Crews of a roof and facade cleaning company treat moss and wash walls from ladders and lifts. They need a hose-fed hexacopter that sprays while the pump and the liquid stay on the ground. The company equips its own branches and keeps the aircraft in service itself, so a crew must be able to set it up by hand and a branch must be able to change a damaged arm or rotor.

It works outdoors in its own spray, with moss killers and cleaners. It has to wet roofs from above and walls from in front, and the pilot needs a camera view from level to straight down. It flies in European class C5, which asks for a remote identification beacon and an independent flight termination system.

The maker is a small drone-frame workshop. It has no hard moulding tools, and two fitters assemble everything by hand.

| Need | Target or limit |
|---|---|
| Volume | 50 a year |
| Take-off mass, all hose lifted | 25 kg at most |
| Working height; filled hose | 60 m; 9 kg |
| Flight time at 16 kg take-off mass, 20% of the pack left | 30 min |
| Existing flight pack | 44.4 V, 22 Ah, 6 kg; 170 wide, 220 long, 110 mm high |
| Liquid supply | 15 bar, G1/4 hose nut |
| Wetted strip, 0.5 m from the surface | 2 m at least; no dry gap if one spray tip blocks |
| Spray line ahead of the rotors' foremost edge | 0.2 m at least |
| Size ready to fly | 2.2 m at most, each way |
| Size stored, spray gear off | through a 1.0 m door; loose gear 1.2 m long at most |
| Sealing in flight | IP64 |

The designer's answer:

**1. What the rotors must lift**

The budget is 25 kg: 6 kg of pack, 9 kg of hose, and 10 kg for the aircraft. In hover each rotor gives 25 × 9.81 / 6 = 41 N. For gusts and climb I ask for 100 N a rotor. The arms rise 8°, so the rotors lean inward and lift 6 × 100 × cos 8° = 594 N, or 2.4 times the weight.

**2. Rotor size, from flight time and landing space**

I take 610 mm propellers. Hover at 25 kg needs about 3,000 W, and power goes with mass to the power 1.5. At 16 kg that is 1,536 W, and 22 Ah × 44.4 V × 0.8 = 781 Wh lasts 30.5 min.

- 508 mm propellers need 610/508 times the power and last 25 min.
- 711 mm propellers, with the same 35 mm between discs, push the discs and the spray line apart until the aircraft is 2.24 m long.

Neighbouring rotors stand 645 mm apart at the blades, which leaves 35 mm between discs. The span is 1,895 mm.

**3. Bought power units**

Motor, 80 A controller, light and tube clamp come as one sealed unit, with a balanced folding propeller. At 300 units a year, winding motors and balancing blades here makes no sense. At 180 rpm/V a motor gives 0.053 N m per amp.

| Case | Torque needed | Torque available |
|---|---|---|
| Hover at 25 kg | 1.1 N m | 1.2 N m rated |
| 100 N thrust | 2.7 N m | 2.85 N m peak, 54 A |

Both margins are under a tenth on reckoned torques, so a thrust stand must confirm them.

**4. Arms that fold down, so that thrust shuts the joint**

Fixed arms fail the door. Arms that fold up would have thrust working in the folding direction. I put the hinge pin 10 mm below the arm's axis, so the arm folds down 75° and thrust presses the butt faces together above the pin. Folded, the aircraft is about 885 mm wide.

- Full thrust bends the joint with 100 N × 488 mm = 48.8 N m.
- The 30 × 27 mm carbon tube leaves its aluminium knuckle 445 mm from the rotor. 44,500 N mm / 912 mm³ = 49 MPa.
- A threaded sleeve, M38 × 1.5, draws the faces together. Undone, it slides out along the arm and cannot be lost.
- Two disc springs of 2.3 kN squeeze the tongue between bronze washers: 2 × 2,300 N × 5.2 mm × 0.2 = 4.8 N m. The arm weighs 3.8 N m about the pin, so it stays where it is let go, if wet friction allows: to be tried.

**5. A hub that carries load in metal and keeps rain out with plastic**

Six aluminium root blocks, 39 mm high, stand between two 1.9 mm aluminium plates. An arm's moment becomes about 1.3 kN of push in one plate and pull in the other. A nylon tub and an ASA canopy enclose it. The bolts of arms, legs and camera pass the tub in metal sleeves, or have heads that bear on the plate, so creep does not slacken them. The satellite receiver and compass lie under the plastic canopy at the nose, 207 mm from the battery socket; but motor leads pass about 60 mm away, so the compass must be checked at full current.

**6. Pack and hose hung under the hub**

Carbon legs, 16 mm in diameter, carry two aluminium cross tubes and the tray. The tray is a 1.9 mm carbon plate of 0.35 kg; in aluminium it would weigh 0.24 kg more. Bare carbon would corrode the aluminium spine and stops in the wet, so the plate has a glass ply on both faces and sealed edges. The arm tubes in their clamps and the slide in its nut still need such insulation. The side stops leave 174 mm for the 170 mm pack, whose own strap goes round the tray. The tray has no slots for it, so the strap also passes under the spine and the lance. The hose cord hangs from the rear cross tube, so its 88 N does not pull on the coupling.

**7. Getting the spray clear of the rotors**

The discs reach 862 mm forward. The boom works at 1,100 mm, which is 238 mm ahead. A fixed lance in the same two clamps would be 1,359 mm long and fail the storage limit. A carbon slide with 560 mm of travel in a stainless tube shortens it to 799 mm.

- Pressure pushes the slide out with 1.5 N/mm² × 143 mm² = 215 N. The wing screw's clamp is reckoned to hold 400 N wet and finger-tight.
- Two flats on the slide key it in the clamp nut, so the boom cannot roll at any length.

**8. Four tips on a boom that turns**

A 110° fan is 1.43 m wide at 0.5 m. One tip is too narrow, and two become one when one blocks. Three need a 572 mm pitch to keep 2 m with an outer one blocked, and that boom, at 1,228 mm, is too long to store. Four at 320 mm pitch wet 0.96 + 1.43 = 2.39 m. With an outer tip blocked, 2.07 m remains. With an inner one blocked, its neighbours stand 640 mm apart and still overlap. The boom swings 90°, from down for roofs to forward for walls.

**9. Power and signals**

All six motors at peak draw 6 × 54 = 324 A. Two copper bars of 36 mm² bring it from a keyed socket rated 250 A, 500 A peak. Whether the existing pack gives 324 A has to be asked of the company. There is no main fuse, because a blown one would drop the aircraft. Each motor's leads run inside its arm, with slack for the fold, and plug in at the hub. The termination unit has its own receiver and opens all six throttle lines.

**Making 50 a year without hard tools**

- Hub plates and spine: laser-cut aluminium; the spine is also bent.
- Tray: carbon plate, bought ready cut and drilled.
- Root blocks, knuckles, sleeves and lance fittings: turned and milled.
- Tub halves, brackets, leg tees and lance clamps: PA12 powder printing, which needs no mould and forms sockets and nut pockets in one piece.
- Canopy: vacuum-formed over one male tool.
- Tubes: bought or sawn to length; cross tubes and boom are drilled in jigs.

**Assembly**

1. Join the lower plate and tub; fit root blocks, leg brackets, sockets, power board and bars.
2. Build legs, cross tubes, spine, skids and rails.
3. Hinge each arm, bond and pin its tube, and slide on the sleeve. Feed the motor leads in from the tip, pin and clamp the power unit, and plug it in.
4. Close with the deck and its electronics; fit the tray.
5. Build lance and boom on the bench, test them at 20 bar, and hang them.
6. Fit camera and canopy, and the propellers last.

**Service**

- With the pack's strap off, the spray gear comes off by a wing nut and a star knob.
- A propeller comes off by four screws.
- To change a power unit, open the canopy and deck (a window reaches the power plug, but the throttle plug lies under the flight controller), take the plugs off its leads, slacken four screws and drive out one pin.
- A damaged arm comes off with its knuckle, once its leads are free and the hinge pin is screwed out.

**Check against the brief**

The model that follows has none of the changes asked for below; it is not released until all of them are in.

| Target | Verdict |
|---|---|
| 50 a year | Met in method: no piece needs a hard mould |
| 25 kg | Missed: the aircraft may weigh 10 kg, but the pieces add up to about 10.10 kg, so take-off is 25.10 kg. At 0.15 kg/m of hose, that limits height to about 59 m. The tray must lose the 0.10 kg in cut-outs, if its stiffness allows. That leaves no margin, so the finished aircraft must be weighed |
| 60 m | Missed until 0.10 kg and the parachute's mass come out |
| 30 min at 16 kg | Missed: 30.5 min by calculation, but aircraft and pack alone are 16.10 kg, which gives 30.2 min, and a parachute of more than 0.08 kg brings that under 30. With all hose lifted it is under 16 min. The tray's cut-outs restore 30.5 min only if the parachute's mass is saved too, and a flight must confirm the 3,000 W behind that figure |
| Pack | Met: 174 mm wide, 276 mm long up to the star knob, 157 mm high under the rails |
| 15 bar, G1/4 | Thread met; pressure to be tested at 20 bar, which is all the nozzle bodies are rated for |
| 2 m strip, one tip blocked | By calculation 2.39 m, and 2.07 m at worst. Those 70 mm need a full 110° fan in the rotors' wash, so measure them; if they fail, a 370 mm pitch would still store |
| 0.2 m ahead | Met: 238 mm |
| 2.2 m ready | Met: 1,895 wide, about 2,002 mm long with the lance out and the nozzles forward |
| 1.0 m door; 1.2 m gear | Met: about 885 mm; boom 1,044 mm |
| Set-up by hand | No tool for sleeves, strap or lance; whether the hose nut seals hand-tight is to be tried |
| Moss killers and cleaners | Not shown: boom, gland and lance nut are bare aluminium, which bleach and alkalis attack. The company must name its liquids, and these pieces need a finish to suit |
| IP64 | To be tested, once the battery socket has a seal to the tub, which the model lacks |
| Camera, level to down | Missed: it tilts 90°, but the lance crosses the middle of the view, and beyond about 57° down the tray blocks it. The gimbal must move to the tray's front edge, beside the lance. Its mount there and the way of its leads from the hub past the pack have to be worked out, and what lance and boom then hide has to be tried |
| C5 beacon and termination | Both fitted, but termination only stops the rotors, and C5 also asks for a softer impact. It must release a parachute, whose mass must be saved too, though where is still open; approval to be tested |

**Weak spots still open**

- The lock sleeve is only hand-tight and has no catch. Its thread needs a vibration test and a check before each flight. It must get a catch that stops it turning back, proved in that test. How the catch can hold wherever the sleeve comes tight, and still open by hand, has to be worked out.
- Fully out, the slide is held over only 61 mm. I estimate 33 mm of movement at the boom under 13 N of recoil, still to be tested. If the spray wanders, the slide needs a longer guide or a thicker wall.
- The camera has 0.2 mm of running gap at its pivot, which dirt could close; it needs a seal that the tilt motor can still turn.

design.py (build123d, millimetres) builds the pieces and their assembly, and ends with product, the parts list, where each made piece names the folder of its shop programs. Part 1 of 4:

FILE: design.py
"""Hose-fed hexacopter for spraying roofs and facades: folding arms, six bought power units, telescopic lance, four-nozzle boom."""
import math
from functools import cache

from build123d import *


SUB, CUT_TO = Mode.SUBTRACT, Mode.INTERSECT
UP = (Align.CENTER, Align.CENTER, Align.MIN)
DOWN = (Align.CENTER, Align.CENTER, Align.MAX)
CLEAR_M3, CLOSE_M4, CLEAR_M4, CLEAR_M5 = 3.4, 4.2, 4.5, 5.5
CLAMP_PLAY, GLUE_PLAY, LEAD_IN, GROMMET_GRIP = 0.1, 0.1, 0.4, 0.5

# Hub
HUB_Z, FLOOR, SHELL_WALL, HUB_PLATE = 566.5, 2, 2.5, 1.9
BLOCK_Z, BLOCK_H = HUB_Z + FLOOR + HUB_PLATE, 39
DECK_UNDER = BLOCK_Z + BLOCK_H
DECK_Z = DECK_UNDER + HUB_PLATE
HUB_REACH, HUB_CORNER, SHELL_PLAY = 151, 5, 0.6
BODY_PLAN = [(106, 0), (101, 116), (51, 145)]
EAR_PLAN = [(HUB_REACH, 27), (60, 44)]
NOSE_PLAN = [(50, 0), (47, 120), (37, HUB_REACH + 1)]
BARREL_AT, BARREL_D, NOSE_RIBS, NOSE_RIB_PITCH = [(49, 143), (99, 114), (103, 38)], 9, 5, 7
STANDOFF_AT = [(sx * x, sy * y) for x, y in ((22, 122), (92, 26), (62, 34)) for sy in (-1, 1) for sx in (-1, 1)]
STANDOFF_D, STANDOFF_THREAD = 6, 9
DECK_OPENING, DECK_WINDOW_R, DECK_WINDOW_D = (88, 56, 14), 75, 34  # a window over each motor plug
FLOOR_WINDOW, FLOOR_WINDOW_Y = (76, 44, 10), 30
SOCKET_Y, SOCKET_SIZE, SOCKET_SCREW_X = 102, (38, 18), 25
SOCKET_KEY, SOCKET_KEY_CORNER, SOCKET_POLES = (33, 14, 6), 4.5, (8, 10)  # minus and plus differ in size
GROMMET_AT, BREATHER_AT, SERVICE_AT, PORT_D, PORT_L, DRAIN_D = (0, -84), (-30, -84), (30, -84), 12, 10, 3
CAMERA_GROMMET_GRIP = 1.2
CAMERA_LEADS = [(0, 2.7, 2.5), (2.4, -1.4, 3), (-2.6, -1.5, 2)]  # place and diameter of supply, video and tilt command in the grommet
LIMITER_D, LIMITER_HOLE, WIDE_WASHER, HEAD_RELIEF = 5, 5.2, (9, 3.2, 0.8), 7  # metal sleeves take the bolts' preload through the nylon
ANTENNA_X, ANTENNA_L, SMA_D, SMA_HOLE = 126, 56, 6.35, 6.5
SMA_L, SMA_NUT, SMA_FLAT, JACK_H = 11, 2, 2.85, 7

# Canopy
GASKET, GASKET_SET, GASKET_W = 3, 2.05, 4
RIM_Z, CANOPY_WALL, CANOPY_EDGE = DECK_UNDER + GASKET_SET, 2, 4
PILLAR_H, SEAL_WASHER, SEAL_WASHER_SET = 10, (6.5, 3, 1), 0.8
LEDGE_Z = DECK_Z + PILLAR_H + CANOPY_WALL
DOME_PLAN, DOME_LEANS, DOME_TOP, DOME_R = [(104, 0), (99.5, 104), (30, 144)], [12, 30, 30], 655, 380
SPINE_LEANS, SPINE_TOP, SPINE_R, SKIRT_LEAN, SKIRT_H = [7, 7, 24], 665, 350, 5, 7
FLANK_X, FLANK_DROP, FLANK_SLOPE = 40, 5, 32
BLISTER_PLAN, BLISTER_LEANS = [(HUB_REACH - 0.6, 27), (100, 32)], [6, 22, 22]
EAR_ROOT_PLAN, EAR_ROOT_LEANS, EAR_SLOPE = [(141, 24), (60, 40)], [20, 14, 14], 13

# Arms
ARMS, ARM_RISE, FOLD = 6, 8, 75
ROOT_U, ROOT_Z, ARM_L = 171, 593, 488
TUBE_D, TUBE_BORE, TUBE_L = 30, 27, 433
BLOCK_IN, BLOCK_W, BLOCK_HOLE_U, BLOCK_HOLE_V = 112, 40, (122, 141), 15.5
BLOCK_WINDOW, BLOCK_WELL_D = (28, 24, 5), 22
SEAT_D, SEAT_L, PIN_D, PIN_L, PIN_DROP = 36, 16, 5, 20, 10
PIN_HEAD, PIN_THREAD, PIN_SOCKET, PIN_KEY = (8, 4), 6.5, 3.04, (3, 2.4, 3)  # the key's size, its depth and that of its pilot hole
KNUCKLE_R, KNUCKLE_BLEND, TONGUE_W, FORK_PLAY = SEAT_D / 2 - PIN_DROP, 5, 10, 0.4
FRICTION_T, DISC_SPRING, DISC_FREE, DISC_SQUEEZE = 0.61, (11, 5.3, 1.2), 1.55, 0.11  # DIN 6796 for M5, at 2.3 kN
STACK_HALF = TONGUE_W / 2 + FRICTION_T + DISC_FREE - DISC_SQUEEZE
FORK_DEPTH = KNUCKLE_R * math.tan(math.radians(FOLD / 2))  # the fork's floor is the stop of the fold
TONGUE_R, RECESS_R, CABLE_WAY_D, CABLE_WAY_UP = 6, 10, 14, 5
LINER_AT, LINER_L, LINER_BORE = -60, 7.5, 11.6
ROOT_SEAL_AT, ROOT_SEAL_L, ROOT_SEAL_GRIP, ROOT_LEADS = -16.5, 16, 1.3, [(2.8, -2), (-2.8, -2), (0, 3.3)]
KNUCKLE_L, SOCKET_FLOOR, SHOULDER_X, TAIL_D = 43, 11, 27.5, 33
CROSS_PIN_D, ROOT_PIN_X, ROOT_PIN_L, POD_PIN_X, POD_PIN_L, POD_PIN_GROOVE = 3, 21, SEAT_D, -76.5, 40, 3.175
SLEEVE_D, SLEEVE_L, SLEEVE_AT, SLEEVE_WAIST, SLEEVE_TRAVEL = 41, 48, -15.5, (40.2, 7, 9), 33
LOCK_D, LOCK_PITCH, LOCK_L, LOCK_MINOR, RELIEF_D, SLEEVE_MOUTH, SLEEVE_THREAD_END = 38, 1.5, 12, 36.4, 35.2, 3.5, 17

# Pods: X6 power units for a 30 mm tube, bought whole; the sizes are those of their outside
POD_R, POD_H, POD_TAIL, POD_NOSE, NOSE_H = 34.5, 16.5, -86, [(20, 26), (38, 24), (43, 18)], 13.5
POD_BLEND, POD_EDGE, NECK_BLEND, CLAMP_GAP = 8, 2, 7.5, 0.4
POD_GAP, SEAM_DEPTH = 0.8, 1  # the clamp's slit runs on round the case as a seam
TUBE_END = SOCKET_FLOOR + TUBE_L - ARM_L
EAR_END, EAR_Y, EAR_TOP, EAR_BOTTOM, EAR_SPOT_D = -67, 24, 5.5, 7, 6.4
ROUND_END_TOP, ROUND_END_BOTTOM = -48, -66
CLAMP_SCREW_AT = [(x, y) for x in (-81, -72) for y in (-20, 20)]
POD_SCREW_AT = [(0, -29.5), (0, 29.5)]
LEAD_12AWG, SIGNAL_LEAD, SLACK_WAVE, SLACK_PITCH = 4.2, 3, 7, 30
BUNG_L, BUNG_GRIP, BUNG_LEADS = 6, 1.4, [(5.5, 6.5), (-5.5, 6.5), (0, 8.5)]  # in the tube's mouth, where it holds the unit's leads above the cross pin
FIN_SLOT, FIN_DEPTH, FIN_ROOT = 2.5, 4.5, 12.5
FIN_X = [s * (6 + 5 * k) for s, n in ((1, 5), (-1, 6)) for k in range(n)]
NOTCH_X = [-36 - 5 * k for k in range(6)]
LENS_W, LENS_H, LENS_T = 30, 10, 3
LENS_RIM = 1  # it shuts the lens in between the case's halves
STATOR_D, STATOR_H, STATOR_Z, STATOR_FOOT_D, AIR_GAP, SHAFT_D = 62, 15, POD_H + 6, 37, 0.4, 8
RING_Z, RING_TOP, RING_SEAM, BELL_TOP = POD_H + 1, 40.5, 0.4, 49
BELL_BORE, BELL_DISC, BELL_HUB_D, BELL_THREAD, NOSE_D, NOSE_L = 64.4, 2, 28, 6.5, 11, 2  # the nose centres the propeller
VENTS, VENT_Z, VENT_W, VENT_SAW_D, VENT_AT = 12, (41.6, 43.5, 45.4), 1, 14, 38.7
WINDOWS, WINDOW_R, WINDOW_W, WINDOW_ARC = 6, 23.5, 11, 18

# Propellers, 24 x 11 inch, which come with the power units, on their hubs
PROP_D, PIVOT_X, PROP_PCD = 610, 23, 20
PROP_HUB_H, PROP_WEB_H, PROP_HUB_W, PROP_PLATE, PROP_PLATE_WAIST = 8.7, 5, 18, 2.3, 8.4
WASHER_T, BLADE_ROOT_D, BLADE_ROOT_H, BLADE_FOLD = 0.5, 22, 10, 90
BUSH_D = 8
BLADE_Z = BELL_TOP + PROP_HUB_H + WASHER_T + BLADE_ROOT_H / 2
PROP_PLATE_Z = BLADE_Z + BLADE_ROOT_H / 2 + WASHER_T
BLADE_L, BLADE_LAND = PROP_D / 2 - PIVOT_X, 0.8
# station, leading edge (y, z), trailing edge (y, z), thickness
BLADE_ROWS = [(3, 8, 0, -8, 0, 9), (12, 10, 0.3, -11, -0.3, 9.2), (22, 12, 1.2, -17, -2.8, 8), (35, 15, 2.8, -27, -8.2, 6.4), (52, 18, 3.8, -34, -12.7, 5.2),
              (75, 18, 4.2, -34, -11.8, 4.4), (110, 17, 4.3, -32, -8.8, 3.7), (150, 15, 4.4, -28.5, -5.8, 3.1), (195, 12.5, 4.5, -23.5, -2.6, 2.5), (235, 10, 4.6, -18.5, -0.3, 2),
              (260, 8.5, 4.6, -15.5, 1, 1.7), (273, 6.5, 4.6, -13, 1.8, 1.5), (279, 4, 4.3, -10, 2.3, 1.4), (BLADE_L, 0.5, 3.8, -6.5, 2.9, 1.3)]
BLADE_RANGE = (-127, 141)  # back to the hub, and forward to the other blade
ROTOR_ANGLE = [48, 174, 22, 82, 84, 58]

# Landing gear
SKID_X, SKID_Z, SKID_D, SKID_L, FOOT_D, FOOT_L, FOOT_END, FOOT_RING = 277, 15, 18, 520, 30, 55, 5, 15
LEG_Y, LEG_LEAN, LEG_D, LEG_START, LEG_L = 62, 20, 16, 11, 565
SOCKET_D, SLIT, LEG_BOLT_DOWN, LEG_BOLT_GRIP = 22, 1.5, 13, 20.5
LUG_D, LUG_W, LUG_OUT, NUT_POCKET = 9, 14, 13.5, 2.5
SKID_TEE_D, SKID_TEE_L, SKID_TEE_H = 24, 44, 42
BRACKET_FLANGE, BRACKET_SOCKET_L = (38, 40, 4), 52
BRACKET_SCREW_AT = [(x, y) for x in (-14, 14) for y in (-15, 15)]
HANGER_T, HANGER_W, RAIL_Z, RAIL_D, RAIL_FRONT, RAIL_L, RAIL_EYE_D = 9, 16, 462, 10, -145, 255, 17
HOLDER_Z, HOLDER_SPAN, BEACON = 372, 44, (9, 28, 32)

# Tray
CROSS_Z, CROSS_D, CROSS_WALL, CROSS_L, TEE_REACH = 284, 16, 1, 330, 41
TEE_BOLT_UP = 20
TRAY_UNDER, TRAY_T, TRAY_HALF_W, TRAY_HALF_L, TRAY_STRAIGHT, TRAY_HOLE_D = 294, 1.9, 136, 260, 75, 76
TRAY_Z = TRAY_UNDER + TRAY_T
TRAY_SCREW_X, TRIM_WALL, TRIM_LIP = (104, 120), 1.5, 4
STOP_SIZE, STOP_WALL = 10, 1
SIDE_STOP_X, SIDE_STOP_Y, SIDE_STOP_L, SIDE_STOP_HOLE = 92, -8, 224, 96
FRONT_STOP_Y, FRONT_STOP_L, FRONT_STOP_HOLE = -125, 100, 30
SPINE_T, SPINE_HALF_W, SPINE_DEPTH, SPINE_TIP, SPINE_ENDS, SPINE_NOSE = 1.52, 50, 32, 8, (-238, 195), (22, -252)
SPINE_WINDOW, SPINE_WINDOW_Y, SPINE_BEND = (68, 345, 16), -28, 2 * SPINE_T  # the last is the bends' outer radius
SPINE_HOLES = [(-140, 9), (-105, 13), (-30, 16), (0, 16), (30, 16), (102, 12)]  # place and diameter
ROLL_FORK_Y, ROLL_FORK_W, ROLL_FORK_PLAY = 210, 46, 0.2
EDGE_BREAK = 0.3  # on the spine's cut edges, where a hand meets them
CLAMP_Z, LANCE_CLAMP_Y, LANCE_CLAMP = TRAY_UNDER - SPINE_T, (-235, 172), (38, 32, 40.5)
KNOB_POST_D, KNOB_POST_H, CLAMP_BOLT_UNDER = 17, 22, 8
KEEPER_H, KEEPER_POCKET = 2.5, (15.5, 3)

# Lance and boom
LANCE_Z, BOOM_Y, LANCE_TRAVEL, BOOM_SWING = 266.5, -540, 560, 90
LANCE_D, LANCE_WALL, LANCE_L, SLIDE_D, SLIDE_BORE, SLIDE_PLAY = 15, 0.75, 670, 12, 8, 0.05
SLIDE_FLATS, FLATS_EDGE = 10.5, 2.5  # two flats key the slide in its nut
LANCE_BORE = LANCE_D - 2 * LANCE_WALL
FITTING_D, FITTING_SOCKET, GLAND_SOCKET = 19, 16, 32
GUIDE_D, GUIDE_BORE, GUIDE_SOCKET, GUIDE_L = LANCE_BORE - 0.3, 6.5, 36, 48
GUIDE_RING, GUIDE_GROOVE_Z = (9, 3), (39, 43.2)
GLAND_L, SPIGOT_D, GLAND_MOUTH = 18, 18, (15.4, 3)
NUT_D, NUT_L, NUT_FLOOR, NUT_ON, NUT_SLIT = 22, 26, 13, 12, 1.6
NUT_DROP, NUT_CUT_Y, NUT_SCREW_AT, WING_SCREW_AT, NOTCH_PLAY = 17, 3, (-10, 5.5), (-12.5, 19.5), 0.1
G14_D, G14_PITCH, G14_L, HOSE_BORE, COUPLING_BODY = 13.157, 1.337, 12, 8, 5  # G1/4 male, for the ground hose's swivel nut
COUPLING_FLATS, COUPLING_FLATS_L = 17, 10
TEE_D, TEE_BACK, TEE_FRONT, TEE_SOCKET, TEE_FEED = 22, 47, 26, 37, 5
TEE_PIN, TEE_PIN_Y, TEE_PIN_BACK = (3, 16), 6.5, 8  # two pins lie in notches of the slide, outside its bore
SOCKET_SEAL, SOCKET_SEAL_SET = (11.5, 6, 2), 1.6
SWIVEL_D, SWIVEL_STEP, SWIVEL_MOUTH, SWIVEL_LEAD, SWIVEL_PLAY = (14, 15), -4, 6.6, 0.5, 0.1  # stepped, so that no ring is squeezed as it passes a port
SWIVEL_L, SWIVEL_RING_X, RING_GROOVE, GALLERY, FEED_D = 22, (-6, 4.9), (1.2, 2), (11.6, 4), 3.5
BOOM_STOP_X, BOOM_STOP_TIP, BOOM_STOP_L = 8.3, 5.3, 16
KNOB_H, KNOB_SEAL_D, KNOB_SEAL_L, KNOB_THREAD_D, KNOB_MOUTH = 6, 11, 10.5, 8, (12, 4.6)
KNOB_PIN_AT, KNOB_PIN, KNOB_NECK_D, KNOB_NECK_Z = (-5.2, 23), (2, 18), 8.2, (21, 24.3)  # the pin lets the knob back by one turn
TEE_PIN_SPOT, KNOB_PIN_SPOT = (4, 6.9), (3, 8.6)  # diameter and level of the spot faces on which the pins' holes start
BOOM_D, BOOM_WALL, BOOM_L, PORT, NOZZLE_X = 10, 1.5, 1037, 4, (-480, -160, 160, 480)
CAP_D, CAP_L = 13, 13
CAP_THREAD_L, CAP_RELIEF, CAP_SEAL, CAP_SEAL_SET, BOOM_THREAD_L = 8, (10.4, 3), 2, 1.6, 11  # M10 x 1
TEE_Y = BOOM_Y + TEE_BACK
GLAND_Y = TEE_Y + NUT_L - NUT_ON + GLAND_L
GUIDE_Y = TEE_Y + NUT_L - NUT_FLOOR + LANCE_TRAVEL
SLIDE_L = GUIDE_Y + GUIDE_SOCKET - (TEE_Y - TEE_SOCKET + SOCKET_SEAL_SET)

# Camera
CAMERA_Y, CAMERA_Z, CAMERA_SIZE, CAMERA_TILT = -122, 517, (40, 28, 24), 90
HANGER_Z, YOKE_Z, MOUNT_T, DAMPER_AT, DAMPER_NECK = 560.5, 543, 2.5, (26, 17), 6
FORK_X, FORK_T, FORK_W, TILT_MOTOR_D, TILT_MOTOR_L, TILT_SCREW_Y, TILT_LEAD_X = 21.5, 5, 18, 20, 9, 5, 29
DRIVER, DRIVER_CHEEK, DRIVER_THREAD = (62, 18, 7), 3, 6.5

# Electronics
POWER_BOARD_D, POWER_BOARD_T, SPACER_H = 124, 2.4, 6
POWER_BOARD_Z = BLOCK_Z + SPACER_H
POWER_TOP = POWER_BOARD_Z + POWER_BOARD_T
POWER_SCREW_AT = [(x, y) for x in (-46, 46) for y in (-27, 27)]
XT60_R, XT60_SIZE, SIGNAL_AT = 45.5, (17, 15.5, 8.4), (26.5, 0)
XT60_PINS_R, XT60_PITCH, XT60_PIN_HOLE, LUG_PIN_PITCH, LUG_PIN_HOLE = XT60_R + 1.6, 7.2, 2.7, 4.435, 1.85
BAR_X, LUG_Y, TERMINAL, BAR_W, BAR_T, BAR_THREAD = 8.5, (34.5, 48), (11, 10), 12, 3.04, 9  # two lugs under each bar
LUG_AT = [(x, y) for x in (-BAR_X, BAR_X) for y in LUG_Y]
BAR_Z = POWER_TOP + TERMINAL[1]
THROTTLE_PORT, PILOT_PORT, RADIO_PORT, CAMERA_PORT = (0, -22), (6, -32), (0, 19.5), (0, -39)  # the pilot's port has a mirror image for its second supply
PILOT_PLATE, PILOT_SIZE, PILOT_PAD = (56, 100, 2), (46, 68, 18), 3
PILOT_SCREW_AT = [(x, y) for x in (-22, 22) for y in (-43, 43)]
PILOT_PLATE_Z = DECK_Z + SPACER_H
PILOT_Z = PILOT_PLATE_Z + PILOT_PLATE[2] + PILOT_PAD
RADIO_Y, RADIO_SIZE, RADIO_SCREW_AT = 86, (40, 64, 14), [(x, y) for x in (-15, 15) for y in (-26, 26)]
GNSS_Y, GNSS_D, SENSOR_Y, SENSOR_SIZE = -105, 48, 76, (21, 14, 16)  # the compass stands 210 mm from the pack's inlet
CUTOFF_AT, CUTOFF_SIZE = (76, 62), (28, 40, 13)


def tan(degrees):
    return math.tan(math.radians(degrees))


def leg_x(z):
    """Where a leg's axis stands at height z."""
    return SKID_X - (z - SKID_Z) * tan(LEG_LEAN)


def on_circle(d, count, start=0):
    return [(d / 2 * math.cos(math.radians(start + 360 * k / count)), d / 2 * math.sin(math.radians(start + 360 * k / count))) for k in range(count)]


def mirrored(quarter):
    """All corners of a plan that is symmetric both ways, from those of its first quarter."""
    half = quarter + [(-x, y) for x, y in quarter[::-1]]
    return list(dict.fromkeys(half + [(x, -y) for x, y in half[::-1]]))


def corners(drawing, inside):
    """The inside or the outside corners of the sketch that is being drawn."""
    face, ring = drawing.faces()[0], on_circle(0.4, 72, 3)
    share = lambda v: sum(face.is_inside((v.X + x, v.Y + y, 0)) for x, y in ring) / len(ring)
    return [v for v in face.vertices() if (share(v) > 0.53 if inside else share(v) < 0.47)]


def half_section(points):
    """The sketch of a turned piece from its (diameter, z) corners."""
    with BuildSketch(Plane.XZ) as section:
        with BuildLine():
            Polyline([(d / 2, z) for d, z in points], close=True)
        make_face()
    return section.sketch


@cache
def ring(outside, bore, length):
    with BuildPart() as part:
        Cylinder(outside / 2, length, align=UP)
        Cylinder(bore / 2, length, align=UP, mode=SUB)
    return part.part


@cache
def box_unit(width, length, height, radius=3):
    """The case of a bought electronic unit."""
    with BuildPart() as part:
        with BuildSketch():
            RectangleRounded(width, length, radius)
        extrude(amount=height)
        chamfer(part.edges().group_by(Axis.Z)[-1], 1)
    return part.part


# ---------------------------------------------------------------- standard parts

@cache
def cap_screw(d, length):
    head, key = {2: (3.8, 1.5), 3: (5.5, 2.5), 4: (7, 3)}[d]
    with BuildPart() as part:
        revolve(half_section([(0, -length), (0.77 * d, -length), (d, 0.12 * d - length), (d, 0), (head, 0), (head, 0.9 * d), (0.9 * head, d), (0, d)]), Axis.Z)
        with BuildSketch(Plane.XY.offset(d)):
            RegularPolygon(key / 2, 6, major_radius=False)
        extrude(amount=-0.55 * d, mode=SUB)
    return part.part


@cache
def button_screw(d, length):
    head, height, key = 1.9 * d, 0.55 * d, {3: 2, 4: 2.5, 5: 3}[d]
    with BuildPart() as part:
        revolve(half_section([(0, -length), (0.77 * d, -length), (d, 0.12 * d - length), (d, 0), (head, 0), (head, 0.15 * height), (0.8 * head, 0.65 * height), (0.45 * head, height), (0, height)]), Axis.Z)
        with BuildSketch(Plane.XY.offset(height)):
            RegularPolygon(key / 2, 6, major_radius=False)
        extrude(amount=-0.65 * height, mode=SUB)
    return part.part


@cache
def make_saddle_screw():
    with BuildPart() as part:
        revolve(half_section([(0, -13), (0.6, -13), (2.9, -10.7), (2.9, 0), (5.5, 0), (5.5, 1.4), (3.6, 2.4), (0, 2.4)]), Axis.Z)
        with Locations((0, 0, 2.4)):
            Box(2.8, 0.7, 1.4, align=DOWN, mode=SUB)
            Box(0.7, 2.8, 1.4, align=DOWN, mode=SUB)
    return part.part


@cache
def make_lock_nut():
    with BuildPart() as part:
        with BuildSketch():
            RegularPolygon(5.5 / 2, 6, major_radius=False)
        extrude(amount=2.4)
        Cylinder(2.6, 4, align=UP)
        Cylinder(1.5, 4, align=UP, mode=SUB)
    return part.part


@cache
def hex_bolt(length):
    with BuildPart() as part:
        with BuildSketch():
            RegularPolygon(4, 6, major_radius=False)
        extrude(amount=3.5)
        Cylinder(2.5, length, align=DOWN)
    return part.part


@cache
def make_wing_nut():
    with BuildPart() as part:
        Cone(5, 4, 6.5, align=UP)
        with BuildSketch(Plane.XZ):
            Polygon((-4, 2.3), (4, 2.3), (9.8, 6.5), (12.5, 11.5), (10, 13), (7, 12), (3.5, 6.5), (-3.5, 6.5), (-7, 12), (-10, 13), (-12.5, 11.5), (-9.8, 6.5), align=None)
        extrude(amount=1, both=True)
        Cylinder(2.5, 13, align=UP, mode=SUB)
    return part.part


@cache
def make_star_knob():
    with BuildPart() as part:
        Cylinder(7, 8, align=UP)
        with BuildSketch(Plane.XY.offset(7)) as star:
            Circle(16)
            with PolarLocations(17, 5, 18):
                Circle(6, mode=SUB)
            fillet(corners(star, False), 2)
        extrude(amount=7)
        Cylinder(2.5, 14, align=UP, mode=SUB)
    return part.part


@cache
def o_ring(bore, cord):
    with BuildPart() as part:
        Torus((bore + cord) / 2, cord / 2)
    return part.part


@cache
def dowel(d, length):
    with BuildPart() as part:
        Cylinder(d / 2, length, align=UP)
        chamfer(part.edges().filter_by(GeomType.CIRCLE), d / 10)
    return part.part


@cache
def set_screw(d, length):
    with BuildPart() as part:
        revolve(half_section([(0, -length), (0.77 * d, -length), (d, 0.12 * d - length), (d, 0), (0, 0)]), Axis.Z)
        with BuildSketch():
            RegularPolygon(d / 4, 6, major_radius=False)
        extrude(amount=-0.7 * d, mode=SUB)
    return part.part


@cache
def make_wing_screw():
    with BuildPart() as part:
        revolve(half_section([(0, -20), (3.9, -20), (5, -19.4), (5, 0), (10, 0), (8, 6.5), (0, 6.5)]), Axis.Z)
        with BuildSketch(Plane.XZ):
            Polygon((-4, 2.3), (4, 2.3), (9.8, 6.5), (12.5, 11.5), (10, 13), (7, 12), (3.5, 6.5), (-3.5, 6.5), (-7, 12), (-10, 13), (-12.5, 11.5), (-9.8, 6.5), align=None)
        extrude(amount=1, both=True)
    return part.part


@cache
def make_disc_spring():
    """As it sits, with its rim on z = 0."""
    (outside, bore, thick), height = DISC_SPRING, DISC_FREE - DISC_SQUEEZE
    with BuildPart() as part:
        revolve(half_section([(outside - 1, 0), (outside, 0), (outside, thick), (bore + 1, height), (bore, height), (bore, height - thick)]), Axis.Z)
    return part.part


@cache
def lead_seal(d, length, leads):
    """A sealing insert for an arm's three leads, slit from its rim so that it goes round them."""
    with BuildPart() as part:
        with BuildSketch():
            Circle(d / 2)
            for (x, y), lead in zip(leads, (LEAD_12AWG, LEAD_12AWG, SIGNAL_LEAD)):
                with Locations(Pos(x, y) * Rot(0, 0, math.degrees(math.atan2(y, x)))):
                    Circle(lead / 2, mode=SUB)
                    Rectangle(d, 0.05, align=(Align.MIN, Align.CENTER), mode=SUB)
        extrude(amount=length)
    return part.part


@cache
def make_pillar():
    with BuildPart() as part:
        with BuildSketch():
            RegularPolygon(2.5, 6, major_radius=False)
        extrude(amount=PILLAR_H)
        Cylinder(1.5, 8, align=DOWN)
        with Locations((0, 0, PILLAR_H)):
            Cylinder(1.5, 6, align=DOWN, mode=SUB)
    return part.part


@cache
def grommet(hole, bore, length, grip=GROMMET_GRIP):
    with BuildPart() as part:
        revolve(half_section([(bore, 1.5), (hole + grip + 2, 1.5), (hole + grip + 2, 0), (hole + grip, 0), (hole + grip, -length), (bore, -length)]), Axis.Z)
    return part.part


@cache
def make_camera_grommet():
    with BuildPart() as part:
        add(grommet(PORT_D, 0, 6, CAMERA_GROMMET_GRIP))
        extrude(hole_pattern({d: [(x, -y)] for x, y, d in CAMERA_LEADS}), amount=8, both=True, mode=SUB)
    return part.part


# ---------------------------------------------------------------- hub

def plan_at(quarter, inset):
    """The corners of a symmetric plan whose sides are moved in, each side of the quarter by its own amount."""
    points = mirrored(quarter)
    sides = []
    for a, b in zip(points, points[1:] + points[:1]):
        way = (Vector(*b) - Vector(*a)).normalized()
        lower = min((abs(a[0]), abs(a[1])), (abs(b[0]), abs(b[1])), key=lambda p: p[1])
        index = 0 if a[1] * b[1] < 0 else quarter.index(lower) + (quarter[0][1] > 0)
        normal = Vector(-way.Y, way.X)
        sides.append((normal, normal.dot(Vector(*a)) + inset(index)))
    meet = lambda m, p, n, q: ((p * n.Y - q * m.Y) / m.cross(n).Z, (q * m.X - p * n.X) / m.cross(n).Z)
    return [meet(*sides[k - 1], *sides[k]) for k in range(len(sides))]


@cache
def hub_plan(inset):
    """The hub seen from above: body, side ears, nose and tail."""
    with BuildSketch() as plan:
        for quarter in (BODY_PLAN, EAR_PLAN, NOSE_PLAN):
            Polygon(*plan_at(quarter, lambda side: inset), align=None)
        fillet(corners(plan, False), max(HUB_CORNER - inset, 2))
        if inset > SHELL_WALL:
            fillet(corners(plan, True), 3.5)
    return plan.sketch


def root_holes(u):
    """The screws of all six root blocks at radius u."""
    return [tuple((Rot(0, 0, 360 / ARMS * k) * Pos(u, v)).position)[:2] for k in range(ARMS) for v in (-BLOCK_HOLE_V, BLOCK_HOLE_V)]


BRACKET_HOLES = [(s * (leg_x(HUB_Z) + x), s * (y0 + y)) for s in (1, -1) for y0 in (-LEG_Y, LEG_Y) for x, y in BRACKET_SCREW_AT]
SOCKET_HOLES = [(-SOCKET_SCREW_X, SOCKET_Y), (SOCKET_SCREW_X, SOCKET_Y)]
FLOOR_HOLES = {CLEAR_M3: BRACKET_HOLES + STANDOFF_AT + POWER_SCREW_AT + SOCKET_HOLES, CLOSE_M4: [p for u in BLOCK_HOLE_U for p in root_holes(u)],
               SMA_HOLE: [(-ANTENNA_X, 0), (ANTENNA_X, 0)], PORT_D: [GROMMET_AT], PORT_D + 0.3: [BREATHER_AT, SERVICE_AT]}
RADIO_HOLES = [(x, RADIO_Y + y) for x, y in RADIO_SCREW_AT]
DECK_HOLES = {CLEAR_M3: STANDOFF_AT + PILOT_SCREW_AT + RADIO_HOLES + root_holes(BLOCK_HOLE_U[1]), CLOSE_M4: root_holes(BLOCK_HOLE_U[0])}


def hole_pattern(holes):
    with BuildSketch() as pattern:
        for d, places in holes.items():
            with Locations(*places):
                Circle(d / 2)
    return pattern.sketch


@cache
def floor_openings(play):
    with BuildSketch() as openings:
        add(hole_pattern({d + play: places for d, places in FLOOR_HOLES.items()}))
        with Locations((0, SOCKET_Y)):
            RectangleRounded(SOCKET_SIZE[0] + 0.6 + play, SOCKET_SIZE[1] + 0.6 + play, 4)
    return openings.sketch


@cache
def hub_shell(side):
    """The front (-1) or rear (1) half of the tub; two halves, to fit the printer."""
    height = DECK_UNDER - HUB_Z
    with BuildPart() as part:
        extrude(hub_plan(0), amount=height)
        chamfer(part.edges().group_by(Axis.Z)[0], 2.2)
        with Locations(*[(across * x, side * y, 3) for x, y in BARREL_AT for across in (-1, 1)]):
            Cylinder(BARREL_D / 2, height - 3, align=UP)
        with Locations((0, side * (NOSE_PLAN[-1][1] - 0.5), 4)), GridLocations(NOSE_RIB_PITCH, 0, NOSE_RIBS, 1):
            Cylinder(1.8, 22, align=UP)
        extrude(Pos(0, 0, FLOOR) * hub_plan(SHELL_WALL), amount=height, mode=SUB)
        with PolarLocations(HUB_REACH, ARMS), Locations((0, 0, FLOOR + HUB_PLATE - 0.3)):
            Box(24, BLOCK_W + 2 * SHELL_PLAY, height, align=UP, mode=SUB)
        extrude(floor_openings(SHELL_PLAY), amount=FLOOR, mode=SUB)
        # the screws of arms and standoffs bear on the plate, and those of legs and camera on sleeves, not on nylon
        extrude(hole_pattern({8.6: FLOOR_HOLES[CLOSE_M4], HEAD_RELIEF: STANDOFF_AT[2:], LIMITER_HOLE: BRACKET_HOLES + STANDOFF_AT[:2]}), amount=FLOOR, mode=SUB)
        with Locations((0, side * 100.1, 0)):
            Box(400, 200, 200, mode=CUT_TO)
    return part.part


def make_front_shell():
    return hub_shell(-1)


def make_rear_shell():
    return hub_shell(1)


@cache
def make_lower_plate():
    with BuildPart() as part:
        extrude(hub_plan(SHELL_WALL + 0.5), amount=HUB_PLATE)
        with BuildSketch():
            add(floor_openings(0))
            with Locations(*[(x + SMA_FLAT + 0.1, y) for x, y in FLOOR_HOLES[SMA_HOLE]]):  # a flat keeps each antenna's jack from turning
                Rectangle(2, SMA_HOLE, align=(Align.MIN, Align.CENTER), mode=SUB)
            with GridLocations(0, 2 * FLOOR_WINDOW_Y, 1, 2):
                RectangleRounded(*FLOOR_WINDOW)
        extrude(amount=HUB_PLATE, mode=SUB)
    return part.part


@cache
def make_upper_plate():
    """The deck; it also leads the radio's heat to the root blocks, whose sleeves stand in the rotors' wash."""
    with BuildPart() as part:
        extrude(hub_plan(GASKET_W + 0.5), amount=HUB_PLATE)
        with BuildSketch():
            RectangleRounded(*DECK_OPENING)
            with PolarLocations(DECK_WINDOW_R, ARMS):
                Circle(DECK_WINDOW_D / 2)
            add(hole_pattern(DECK_HOLES))
        extrude(amount=HUB_PLATE, mode=SUB)
    return part.part


@cache
def make_standoff():
    with BuildPart() as part:
        Cylinder(STANDOFF_D / 2, BLOCK_H, align=UP)
        chamfer(part.edges().filter_by(GeomType.CIRCLE), LEAD_IN)
        with Locations(Pos(0, 0, BLOCK_H), Rot(180, 0, 0)):
            add(tapped_hole(3, STANDOFF_THREAD), mode=SUB)
    return part.part


TAP_DRILL = {3: 2.5, 4: 3.3, 5: 4.2}
TAP_RUNOUT = 2


@cache
def tapped_hole(d, depth):
    """A blind tapped hole going down from z = 0, with its drill's point."""
    core = TAP_DRILL[d]
    with BuildPart() as part:
        revolve(half_section([(0, 0), (d, 0), (d, -depth), (core, -depth), (core, -depth - TAP_RUNOUT), (0, -depth - TAP_RUNOUT - core / 2 * tan(20))]), Axis.Z)
    return part.part


@cache
def make_canopy_gasket():
    with BuildPart() as part:
        extrude(hub_plan(0), amount=GASKET)
        extrude(hub_plan(GASKET_W), amount=GASKET, mode=SUB)
    return part.part


def canopy_block(quarter, leans, inset, skirt, top):
    """One of the canopy's leaning blocks, from a skirt below the rim up to top, moved in by inset."""
    with BuildPart() as part:
        for z in (-skirt, top):
            with BuildSketch(Plane.XY.offset(z)):
                Polygon(*plan_at(quarter, lambda k: inset / math.cos(math.radians(leans[k])) + z * tan(leans[k])), align=None)
        loft(ruled=True)
    return part.part


def crown(top, radius, inset):
    with BuildPart() as part:
        with Locations(Pos(0, 0, top - RIM_Z - radius) * Rot(0, 90, 0)):
            Sphere(radius - inset)
    return part.part


@cache
def canopy_body(inset, skirt):
    """The canopy as a solid on z = 0: a skirt, ears and four blisters for the screws, ramps over the ears, the dome, and the raised spine on its flanks."""
    ledge, upright = LEDGE_Z - RIM_Z - inset, [SKIRT_LEAN] * 3
    blocks = []
    for quarter, leans, top, cap in ((BODY_PLAN, upright, SKIRT_H - inset, None), (EAR_PLAN, upright, ledge, None), (BLISTER_PLAN, BLISTER_LEANS, ledge, None),
                                     (DOME_PLAN, DOME_LEANS, 48, crown(DOME_TOP, DOME_R, inset)), (NOSE_PLAN, SPINE_LEANS, 60, crown(SPINE_TOP, SPINE_R, inset))):
        with BuildPart() as block:
            add(canopy_block(quarter, leans, inset, skirt, top))
            if cap:
                add(cap, mode=CUT_TO)
            fillet([e for e in block.edges() if e.bounding_box().max.Z > 0], CANOPY_EDGE + 1 - inset)
            if quarter is DOME_PLAN:
                extrude(Pos(0, 0, -skirt) * hub_plan(inset + 1.2), amount=100, mode=CUT_TO)
        blocks += [Rot(0, 0, way * 360 / ARMS) * block.part for way in (-1, 1)] if quarter is BLISTER_PLAN else [block.part]
    with BuildPart() as flanks:
        crest, axis = SPINE_R - FLANK_DROP - inset / math.cos(math.radians(FLANK_SLOPE)), SPINE_TOP - RIM_Z - SPINE_R
        with BuildSketch(Plane((0, 0, axis), (1, 0, 0), (0, -1, 0)).rotated((-30, 0, 0))):
            Polygon((-FLANK_X - 25, crest - 25 * tan(FLANK_SLOPE)), (FLANK_X + 25, crest - 25 * tan(FLANK_SLOPE)), (FLANK_X, crest), (-FLANK_X, crest), align=None)
        revolve(axis=Axis((0, 0, axis), (1, 0, 0)), revolution_arc=60)
        add(canopy_block(DOME_PLAN, DOME_LEANS, inset + 3, 0, 56), mode=CUT_TO)
    with BuildPart() as ramps:
        add(canopy_block(EAR_ROOT_PLAN, EAR_ROOT_LEANS, inset, 0, 34))
        for side in (1, -1):
            slope = Plane(origin=(side * EAR_ROOT_PLAN[0][0], 0, LEDGE_Z - RIM_Z), z_dir=(side * tan(EAR_SLOPE), 0, 1))
            split(bisect_by=slope.offset(-inset), keep=Keep.BOTTOM)
        fillet([e for e in ramps.edges() if e.bounding_box().min.Z > 2 and abs(e.center().Y) > 10], CANOPY_EDGE - inset)
    with BuildPart() as part:
        add([*blocks, flanks.part, ramps.part])
    return part.part


CANOPY_HOLES = root_holes(BLOCK_HOLE_U[1])


@cache
def make_canopy():
    with BuildPart() as part:
        add(canopy_body(0, 3))
        add(canopy_body(CANOPY_WALL, 4), mode=SUB)
        split(bisect_by=Plane.XY)
        extrude(hole_pattern({CLEAR_M3: CANOPY_HOLES}), amount=20, mode=SUB)
    return part.part


# ---------------------------------------------------------------- arms; x runs along the arm from its fold

LEVEL = Rot(0, ARM_RISE, 0) * Pos(-ROOT_U, 0, -ROOT_Z)  # the hub's level frame, seen from the arm
PIN_AT = Pos(0, 0, -PIN_DROP) * Rot(-90, 0, 0)
BLEND_UP = math.sqrt((KNUCKLE_R + KNUCKLE_BLEND) ** 2 - KNUCKLE_BLEND ** 2) - PIN_DROP


def knuckle_side(way, eye):
    """A knuckle's side: its butt face at x = 0 and the round eye that stands out along way."""
    with BuildSketch() as side:
        with Locations((-way * 30, 0)):
            Rectangle(60, 60)
        with Locations((0, -PIN_DROP)):
            Circle(eye)
        fillet([v for v in side.vertices() if abs(v.X) < 0.01 and abs(v.Y - eye + PIN_DROP) < 0.01], KNUCKLE_BLEND)
        if way < 0:
            with Locations(Pos(0, -PIN_DROP) * Rot(0, 0, 180 + FOLD) * Pos(FORK_DEPTH, 0)):
                Rectangle(30, 50, align=(Align.MIN, Align.CENTER), mode=SUB)
    return Plane.XZ * side.sketch


BLOCK_NOSE = [(SEAT_D - 0.04, KNUCKLE_R), (SEAT_D - 0.04, 0), (LOCK_D, -1), (LOCK_D, -LOCK_L), (RELIEF_D, -LOCK_L), (RELIEF_D, -SEAT_L)]


@cache
def make_root_block():
    middle = sum(BLOCK_HOLE_U) / 2
    with BuildPart() as part:
        with Locations(LEVEL * Pos(BLOCK_IN, 0, BLOCK_Z)):
            Box(60, BLOCK_W, BLOCK_H, align=(Align.MIN, Align.CENTER, Align.MIN))
        split(bisect_by=Plane.YZ.offset(-SEAT_L), keep=Keep.BOTTOM)
        revolve(Rot(0, 90, 0) * half_section([(0, KNUCKLE_R), *BLOCK_NOSE, (0, -SEAT_L)]), Axis.X)
        extrude(knuckle_side(1, KNUCKLE_R), amount=BLOCK_W, both=True, mode=CUT_TO)
        with BuildSketch(Plane.YZ.offset(-FORK_DEPTH)):
            with Locations((FORK_PLAY / 2, CABLE_WAY_UP - SEAT_D / 2)):
                SlotCenterToCenter(SEAT_D, 2 * STACK_HALF + FORK_PLAY, rotation=90)
        extrude(amount=20, mode=SUB)
        with Locations(Pos(0, 0, CABLE_WAY_UP) * Rot(0, 90, 0)):
            Cylinder(CABLE_WAY_D / 2, -2.5 * LINER_AT, mode=SUB)
        with Locations(PIN_AT):
            Cylinder(PIN_D / 2, BLOCK_W, mode=SUB)
            Cylinder(PIN_HEAD[0] / 2, BLOCK_W, align=UP, mode=SUB)
        with BuildSketch(Plane(LEVEL * Pos(middle, 0, BLOCK_Z + BLOCK_H / 2) * Rot(90, 0, 0))):
            RectangleRounded(*BLOCK_WINDOW)
        extrude(amount=BLOCK_W, both=True, mode=SUB)
        with Locations(LEVEL * Pos(middle, 0, BLOCK_Z)):
            Cylinder(BLOCK_WELL_D / 2, BLOCK_H, align=UP, mode=SUB)
        for u, z, d in BLOCK_THREADS:
            with Locations(*[LEVEL * Pos(u, v, z) for v in (-BLOCK_HOLE_V, BLOCK_HOLE_V)]):
                Cylinder(d / 2, BLOCK_H - 10, mode=SUB)
    return part.part


BLOCK_THREADS = [(BLOCK_HOLE_U[0], BLOCK_Z, 4), (BLOCK_HOLE_U[1], BLOCK_Z, 4), (BLOCK_HOLE_U[0], DECK_UNDER, 4), (BLOCK_HOLE_U[1], DECK_UNDER, 3)]

KNUCKLE_OUTSIDE = [(SEAT_D, -TONGUE_R), (SEAT_D, SHOULDER_X), (TAIL_D, SHOULDER_X), (TAIL_D, KNUCKLE_L - 4), (TAIL_D - 1.2, KNUCKLE_L)]
ACROSS = Rot(90, 0, 0)
KNUCKLE_INSIDE = [(TUBE_D + GLUE_PLAY + 2 * LEAD_IN, KNUCKLE_L), (TUBE_D + GLUE_PLAY, KNUCKLE_L - LEAD_IN), (TUBE_D + GLUE_PLAY, SOCKET_FLOOR), (0, SOCKET_FLOOR)]


@cache
def make_arm_knuckle():
    with BuildPart() as part:
        revolve(Rot(0, 90, 0) * half_section([(0, -TONGUE_R), *KNUCKLE_OUTSIDE, *KNUCKLE_INSIDE]), Axis.X)
        extrude(knuckle_side(-1, TONGUE_R), amount=SEAT_D, both=True, mode=CUT_TO)
        with BuildSketch() as recess:
            with Locations((0, -PIN_DROP)):
                Circle(RECESS_R)
            Polygon((-10, -20), (0, -20), (5, -3), (0, BLEND_UP + 1), (-10, BLEND_UP + 1), align=None)
        for side in (1, -1):
            extrude(Plane.XZ.offset(side * TONGUE_W / 2) * recess.sketch, amount=side * SEAT_D, mode=SUB)
        with Locations(Pos(0, 0, CABLE_WAY_UP) * Rot(0, 90, 0)):
            Cylinder(CABLE_WAY_D / 2, 30, mode=SUB)
        with Locations(PIN_AT):
            Cylinder((PIN_D + 0.03) / 2, TONGUE_W, mode=SUB)
        with Locations(Pos(ROOT_PIN_X, 0, 0) * ACROSS):
            Cylinder(CROSS_PIN_D / 2, SEAT_D, mode=SUB)
    return part.part


PIN_OUTSIDE = [(PIN_D - 1.1, -PIN_L), (PIN_D, 0.55 - PIN_L), (PIN_D, 0), (PIN_HEAD[0] - 0.04, 0), (PIN_HEAD[0] - 0.04, PIN_HEAD[1] - LEAD_IN), (PIN_HEAD[0] - 0.04 - 2 * LEAD_IN, PIN_HEAD[1])]


@cache
def make_hinge_pin():
    """Its head is its journal in one cheek, and it screws into the other, squeezing the tongue between two disc springs."""
    key, depth, pilot = PIN_KEY
    with BuildPart() as part:
        revolve(half_section([(0, -PIN_L), *PIN_OUTSIDE, (key, PIN_HEAD[1]), (key, PIN_HEAD[1] - pilot), (0, PIN_HEAD[1] - pilot - key / 2 * tan(20))]), Axis.Z)
        with BuildSketch(Plane.XY.offset(PIN_HEAD[1])):
            RegularPolygon(PIN_SOCKET / 2, 6, major_radius=False)
        extrude(amount=-depth, mode=SUB)
    return part.part


@cache
def make_friction_washer():
    """Its square end lies against the fork's floor, so the tongue turns on it and the pin feels no torque."""
    with BuildPart() as part:
        with BuildSketch() as plan:
            Circle(TONGUE_R)
            Rectangle(FORK_DEPTH - 0.05, 2 * TONGUE_R, align=(Align.MAX, Align.CENTER))
            fillet(plan.vertices().group_by(Axis.X)[0], 0.5)
            Circle(PIN_D / 2 + 0.1, mode=SUB)
        extrude(amount=FRICTION_T)
    return part.part


@cache
def make_arm_tube():
    """Its two cross pins lie parallel to the hinge, and so set the rotor's axis."""
    with BuildPart() as part:
        with Locations(Pos(SOCKET_FLOOR, 0, 0) * Rot(0, 90, 0)):
            add(ring(TUBE_D, TUBE_BORE, TUBE_L))
        with Locations(*[Pos(x, 0, 0) * ACROSS for x in (ROOT_PIN_X, ARM_L + POD_PIN_X)]):
            Cylinder(CROSS_PIN_D / 2 + 0.02, TUBE_D, mode=SUB)
    return part.part


SLEEVE_OUTSIDE = [(SLEEVE_D - 0.8, 0), (SLEEVE_D, 1), (SLEEVE_D, SLEEVE_WAIST[1]), SLEEVE_WAIST[:2], SLEEVE_WAIST[::2], (SLEEVE_D, SLEEVE_WAIST[2]),
                  (SLEEVE_D, SLEEVE_L - 6), (SLEEVE_D - 3, SLEEVE_L)]
SLEEVE_INSIDE = [(TAIL_D + 0.1, SLEEVE_L), (TAIL_D + 0.1, SHOULDER_X - SLEEVE_AT), (LOCK_MINOR, SHOULDER_X - SLEEVE_AT), (LOCK_MINOR, SLEEVE_THREAD_END),
                 (LOCK_D, SLEEVE_THREAD_END), (LOCK_D, SLEEVE_MOUTH), (LOCK_D + 0.1, SLEEVE_MOUTH), (LOCK_D + 0.1, 2 * LEAD_IN), (LOCK_D + 0.1 + 2 * LEAD_IN, 0)]


@cache
def make_lock_sleeve():
    """A union nut: it screws on to the root block, and its shoulder draws the knuckle's butt face home."""
    with BuildPart() as part:
        revolve(half_section(SLEEVE_OUTSIDE + SLEEVE_INSIDE), Axis.Z)
    return part.part


# ---------------------------------------------------------------- pods; the origin is where the motor's axis meets the arm's

@cache
def pod_plan():
    with BuildSketch() as plan:
        Circle(POD_R)
        Polygon(*[(x, -y) for x, y in POD_NOSE], *POD_NOSE[::-1], align=None)
        Rectangle(-POD_TAIL, 2 * POD_H, align=(Align.MAX, Align.CENTER))
        with Locations((POD_TAIL, 0)):
            Rectangle(EAR_END - POD_TAIL, 2 * EAR_Y, align=(Align.MIN, Align.CENTER))
        fillet([v for v in corners(plan, True) if v.X > EAR_END + 1], POD_BLEND)
        fillet([v for v in corners(plan, True) if v.X < EAR_END + 1], 5)
        fillet(corners(plan, False), POD_EDGE + 0.4)
    return plan.sketch


def neck_waste(ear, side):
    """What the upper (1) or lower (-1) half of the tail end loses round its neck and its ears, seen along the arm."""
    with BuildSketch() as neck:
        Circle(POD_H)
        Rectangle(4 * EAR_Y, 2 * ear)
        fillet(corners(neck, True), NECK_BLEND)
    with BuildSketch() as waste:
        with Locations((0, side * POD_H)):
            Rectangle(3 * EAR_Y, 2 * POD_H)
        add(neck.sketch, mode=SUB)
    return Plane.YZ.offset(POD_TAIL) * waste.sketch


LENS = Pos(POD_NOSE[-1][0], 0, -LENS_H / 2)
PROP_SCREW_AT = on_circle(PROP_PCD, 4, 45)
PIVOTS = [(PIVOT_X, 0), (-PIVOT_X, 0)]


@cache
def make_light_lens():
    with BuildPart() as part:
        Box(LENS_T, LENS_W, LENS_H, align=(Align.MAX, Align.CENTER, Align.CENTER))
        with Locations((-LENS_T, 0, 0)):
            Box(LENS_RIM, LENS_W + 2 * LENS_RIM, LENS_H + 2 * LENS_RIM, align=(Align.MIN, Align.CENTER, Align.CENTER))
    return part.part


@cache
def make_power_unit_case():
    """The unit's fixed part, with stator, bearings, speed controller and light sealed in. Its slit socket takes the 30 mm arm tube, and its leads leave by the socket's floor."""
    socket, bore = TUBE_END - POD_TAIL, TUBE_D + CLAMP_PLAY
    with BuildPart() as part:
        extrude(pod_plan(), amount=POD_H, both=True)
        fillet(part.edges().group_by(Axis.Z)[0], POD_EDGE)
        with BuildSketch(Plane.XY.offset(NOSE_H)):
            Rectangle(60, 80, align=(Align.MIN, Align.CENTER))
            Circle(POD_R, mode=SUB)
        extrude(amount=POD_H, mode=SUB)
        for ear, side, end in ((EAR_TOP, 1, ROUND_END_TOP), (EAR_BOTTOM, -1, ROUND_END_BOTTOM)):
            extrude(neck_waste(ear, side), amount=end - POD_TAIL, dir=(1, 0, 0), mode=SUB)
        with BuildSketch(Plane.XY.offset(-POD_H)):
            with Locations(*[(x, 0) for x in FIN_X]):
                Rectangle(FIN_SLOT, 80)
            with Locations(*[(x, side * (FIN_ROOT + 5)) for x in NOTCH_X for side in (-1, 1)]):
                SlotOverall(10, FIN_SLOT, rotation=90)
        extrude(amount=FIN_DEPTH, mode=SUB)
        with BuildSketch():
            Rectangle(-3 * POD_TAIL, 80)
            add(offset(pod_plan(), -SEAM_DEPTH, mode=Mode.PRIVATE), mode=SUB)
            with Locations((POD_TAIL, 0)):
                Rectangle(socket, 3 * EAR_Y, align=(Align.MIN, Align.CENTER))
        extrude(amount=POD_GAP, mode=SUB)
        mouth = half_section([(0, 0), (bore + 2 * LEAD_IN, 0), (bore, LEAD_IN), (bore, socket), (0, socket)])
        revolve(Pos(POD_TAIL, 0, 0) * Rot(0, 90, 0) * mouth, Axis.X, mode=SUB)
        with Locations(Pos(POD_PIN_X, 0, 0) * ACROSS):
            Cylinder(POD_PIN_GROOVE / 2, 3 * EAR_Y, mode=SUB)
        with Locations(*CLAMP_SCREW_AT):
            Cylinder(3 / 2, POD_H, align=DOWN, mode=SUB)
            Cylinder(CLEAR_M3 / 2, POD_H, align=UP, mode=SUB)
            with Locations((0, 0, EAR_TOP)):
                Cylinder(EAR_SPOT_D / 2, POD_H, align=UP, mode=SUB)
        with Locations(*[Pos(x, y, -POD_H) * Rot(180, 0, 0) for x, y in POD_SCREW_AT]):
            add(cap_screw(3, 8))
        with Locations(LENS):
            add(make_light_lens(), mode=SUB)
        journal, top = SHAFT_D + 0.05, STATOR_Z + STATOR_H
        revolve(half_section([(journal, POD_H), (STATOR_FOOT_D, POD_H), (STATOR_FOOT_D, STATOR_Z), (STATOR_D, STATOR_Z), (STATOR_D, top), (journal, top)]), Axis.Z)
    return part.part


@cache
def make_power_unit_rotor():
    """The unit's output: the vented bell with its magnets and shaft, and a nose and four M3 holes for the propeller."""
    magnets, disc, hub, nose = STATOR_D + 2 * AIR_GAP, BELL_TOP - BELL_DISC, STATOR_Z + STATOR_H + AIR_GAP, NOSE_D - 0.05
    with BuildPart() as part:
        revolve(half_section([(0, RING_Z), (SHAFT_D, RING_Z), (SHAFT_D, hub), (BELL_HUB_D, hub), (BELL_HUB_D, disc), (BELL_BORE, disc), (BELL_BORE, hub), (magnets, hub), (magnets, RING_Z),
                              (2 * POD_R, RING_Z), (2 * POD_R, RING_TOP - RING_SEAM), (2 * (POD_R - RING_SEAM), RING_TOP), (2 * POD_R, RING_TOP), (2 * POD_R, BELL_TOP - 1),
                              (2 * POD_R - 2, BELL_TOP), (nose, BELL_TOP), (nose, BELL_TOP + NOSE_L - LEAD_IN), (nose - 2 * LEAD_IN, BELL_TOP + NOSE_L), (0, BELL_TOP + NOSE_L)]), Axis.Z)
        with BuildSketch(Plane.XY.offset(BELL_TOP)):
            for k in range(WINDOWS):
                with BuildLine(mode=Mode.PRIVATE) as arc:
                    CenterArc((0, 0), WINDOW_R, 360 / WINDOWS * k - WINDOW_ARC / 2, WINDOW_ARC)
                SlotArc(arc.edges()[0], WINDOW_W)
            add(hole_pattern({3: PROP_SCREW_AT}))
        extrude(amount=-BELL_THREAD, dir=(0, 0, 1), mode=SUB)
        with Locations(*[(0, 0, z) for z in VENT_Z]), PolarLocations(VENT_AT, VENTS, 180 / VENTS):
            Cylinder(VENT_SAW_D / 2, VENT_W, align=UP, mode=SUB)
    return part.part


@cache
def make_prop_hub():
    """The propeller's fixed part, as it comes: hub, top plate, and two screwed pivots whose friction washers hold the blades."""
    plate = PROP_PLATE_Z - BELL_TOP
    with BuildPart() as part:
        with BuildSketch() as plan:
            SlotCenterToCenter(2 * PIVOT_X, PROP_HUB_W)
            Circle(BELL_HUB_D / 2)
            fillet(corners(plan, True), 6)
        extrude(amount=PROP_WEB_H)
        extrude(hole_pattern({PROP_HUB_W: PIVOTS}), amount=PROP_HUB_H + WASHER_T)
        extrude(hole_pattern({NOSE_D: [(0, 0)], CLEAR_M3: PROP_SCREW_AT}), amount=PROP_WEB_H, mode=SUB)
        extrude(hole_pattern({BUSH_D: PIVOTS}), amount=plate)
        extrude(Pos(0, 0, plate) * hole_pattern({PROP_HUB_W: PIVOTS}), amount=-WASHER_T)
        with BuildSketch(Plane.XY.offset(plate)):
            SlotCenterToCenter(2 * PIVOT_X, PROP_HUB_W)
            with GridLocations(0, PROP_PLATE_WAIST + 10, 1, 2):  # room for the key at the hub's screws
                SlotOverall(PROP_PCD + 8, 10, mode=SUB)
        extrude(amount=PROP_PLATE)
        with Locations(*[(x, y, plate + PROP_PLATE) for x, y in PIVOTS]):
            add(button_screw(4, 10))
    return part.part


def blade_section(hand, x, y0, z0, y1, z1, thick):
    """An aerofoil with a land at both edges, symmetric at the root and cambered further out."""
    shape = [(0, 0), (0.06, 0.52), (0.16, 0.86), (0.33, 1), (0.55, 0.84), (0.78, 0.47), (1, 0)]
    skin = lambda side, share: [Vector(x, hand * (y0 + (y1 - y0) * c), z0 + (z1 - z0) * c + side * (BLADE_LAND / 2 + (thick - BLADE_LAND) * share * h)) for c, h in shape]
    above = min(max(0.4 + x / 100, 0.5), 0.85)
    back, face, at = skin(1, above), skin(-1, 1 - above), [c for c, h in shape]
    return Wire([Edge.make_spline(back, parameters=at), Edge.make_line(back[-1], face[-1]), Edge.make_spline(face[::-1], parameters=[1 - c for c in at[::-1]]), Edge.make_line(face[0], back[0])])


@cache
def blade(hand):
    """A folding blade along x from its pivot; hand 1 turns anticlockwise, seen from above. Full thrust puts 43 MPa in its eye and 50 in its neck, under a third of the wet strength."""
    with BuildPart() as part:
        add(Solid.make_loft([blade_section(hand, *row) for row in BLADE_ROWS]))
        slim = BLADE_ROOT_D - BLADE_ROOT_H * tan(2)
        revolve(half_section([(0, -BLADE_ROOT_H / 2), (slim, -BLADE_ROOT_H / 2), (BLADE_ROOT_D, 0), (slim, BLADE_ROOT_H / 2), (0, BLADE_ROOT_H / 2)]), Axis.Z)
        Cylinder(BUSH_D / 2 + 0.1, BLADE_ROOT_H, mode=SUB)
    return part.part


# ---------------------------------------------------------------- landing gear and tray

LEAN = Rot(0, -LEG_LEAN, 0)
ALONG_X, ALONG_Y = Rot(0, 90, 0), Rot(-90, 0, 0)
BRACKET_LUGS = [LEAN * Pos(LUG_OUT, 0, -z) * ALONG_Y for z in (24, 44)]
SKID_LUGS = [Pos(0, side * y, z) * ALONG_X for y, z in ((LUG_OUT, SKID_TEE_H - 12), (LUG_OUT + 2.5, LUG_OUT)) for side in (-1, 1)]  # one pair for the leg, one for the skid
LEG_BOLT = Pos(0, 0, LEG_L - LEG_BOLT_DOWN) * Rot(90, 0, 0)  # the cross bolt from which the leg hangs in flight
TEE_BOLT = Pos(0, 0, (CROSS_Z - SKID_Z) / math.cos(math.radians(LEG_LEAN)) + TEE_BOLT_UP - LEG_START) * Rot(90, 0, 0)  # and the one from which the tray hangs
TEE_LUGS = [Pos(x, 0, z) * ALONG_Y for x, z in ((LUG_D / 2 - TEE_REACH, LUG_OUT), (LUG_D / 2 - TEE_REACH, -LUG_OUT), (-11, -LUG_OUT - 1))]
HOLDER_LUGS = [Pos(-LUG_OUT, 0, z) * ALONG_Y for z in (-HOLDER_SPAN / 2, HOLDER_SPAN / 2)]


@cache
def pinch_room():
    """Room for an M3 pinch bolt along z: its hole, its head's seat, and the pocket that keeps its nut from turning."""
    with BuildPart() as part:
        Cylinder(CLEAR_M3 / 2, LUG_W)
        with Locations((0, 0, LUG_W / 2)):
            Cylinder(3.1, 20, align=UP)
        with BuildSketch(Plane.XY.offset(NUT_POCKET - LUG_W / 2)):
            RegularPolygon(2.9, 6, major_radius=False)
        extrude(amount=-20)
    return part.part


@cache
def cross_bolt_room():
    """The hole and the two seats of a bolt through a leg and its socket."""
    with BuildPart() as part:
        Cylinder(CLEAR_M3 / 2, SOCKET_D)
        with Locations(Pos(0, 0, LEG_BOLT_GRIP / 2), Pos(0, 0, -LEG_BOLT_GRIP / 2) * Rot(180, 0, 0)):
            Cylinder(4.5, 2, align=UP)
    return part.part


@cache
def make_leg_bracket():
    """The origin is where the leg's axis meets the hub's underside."""
    drop, depth = HUB_Z - RAIL_Z, (HUB_Z - SKID_Z) / math.cos(math.radians(LEG_LEAN)) - LEG_START - LEG_L
    with BuildPart() as part:
        with BuildSketch():
            RectangleRounded(*BRACKET_FLANGE[:2], 4)
        extrude(amount=-BRACKET_FLANGE[2])
        with Locations(LEAN * Pos(0, 0, 5)):
            Cylinder(SOCKET_D / 2, BRACKET_SOCKET_L + 5, align=DOWN)
        with BuildSketch(Plane.XZ):
            Polygon((-15, 0), (-HANGER_T / 2, -30), (-HANGER_T / 2, -drop), (HANGER_T / 2, -drop), (HANGER_T / 2, 0), align=None)
            with Locations((0, -drop)):
                Circle(RAIL_EYE_D / 2)
            with Locations((0, -drop)):
                Circle((RAIL_D + GLUE_PLAY) / 2, mode=SUB)
        extrude(amount=HANGER_W / 2, both=True)
        with Locations(*BRACKET_LUGS):
            Cylinder(LUG_D / 2, LUG_W)
            add(pinch_room(), mode=SUB)
        with BuildSketch(Plane.YZ.offset(-HANGER_T)):
            with Locations((0, -drop + 28)):
                SlotOverall(30, 7, rotation=90)
        extrude(amount=2 * HANGER_T, mode=SUB)
        with Locations(LEAN * Pos(0, 0, -depth)):
            Cylinder((LEG_D + CLAMP_PLAY) / 2, 80, align=DOWN, mode=SUB)
            with Locations((0, 0, -4)):
                Box(25, SLIT, 45, align=(Align.MIN, Align.CENTER, Align.MAX), mode=SUB)
        with Locations(LEAN * Pos(0, 0, -depth - LEG_L) * LEG_BOLT):
            add(cross_bolt_room(), mode=SUB)
        split(bisect_by=Plane.XY, keep=Keep.BOTTOM)
        extrude(hole_pattern({LIMITER_HOLE: BRACKET_SCREW_AT}), amount=-BRACKET_FLANGE[2], mode=SUB)
    return part.part
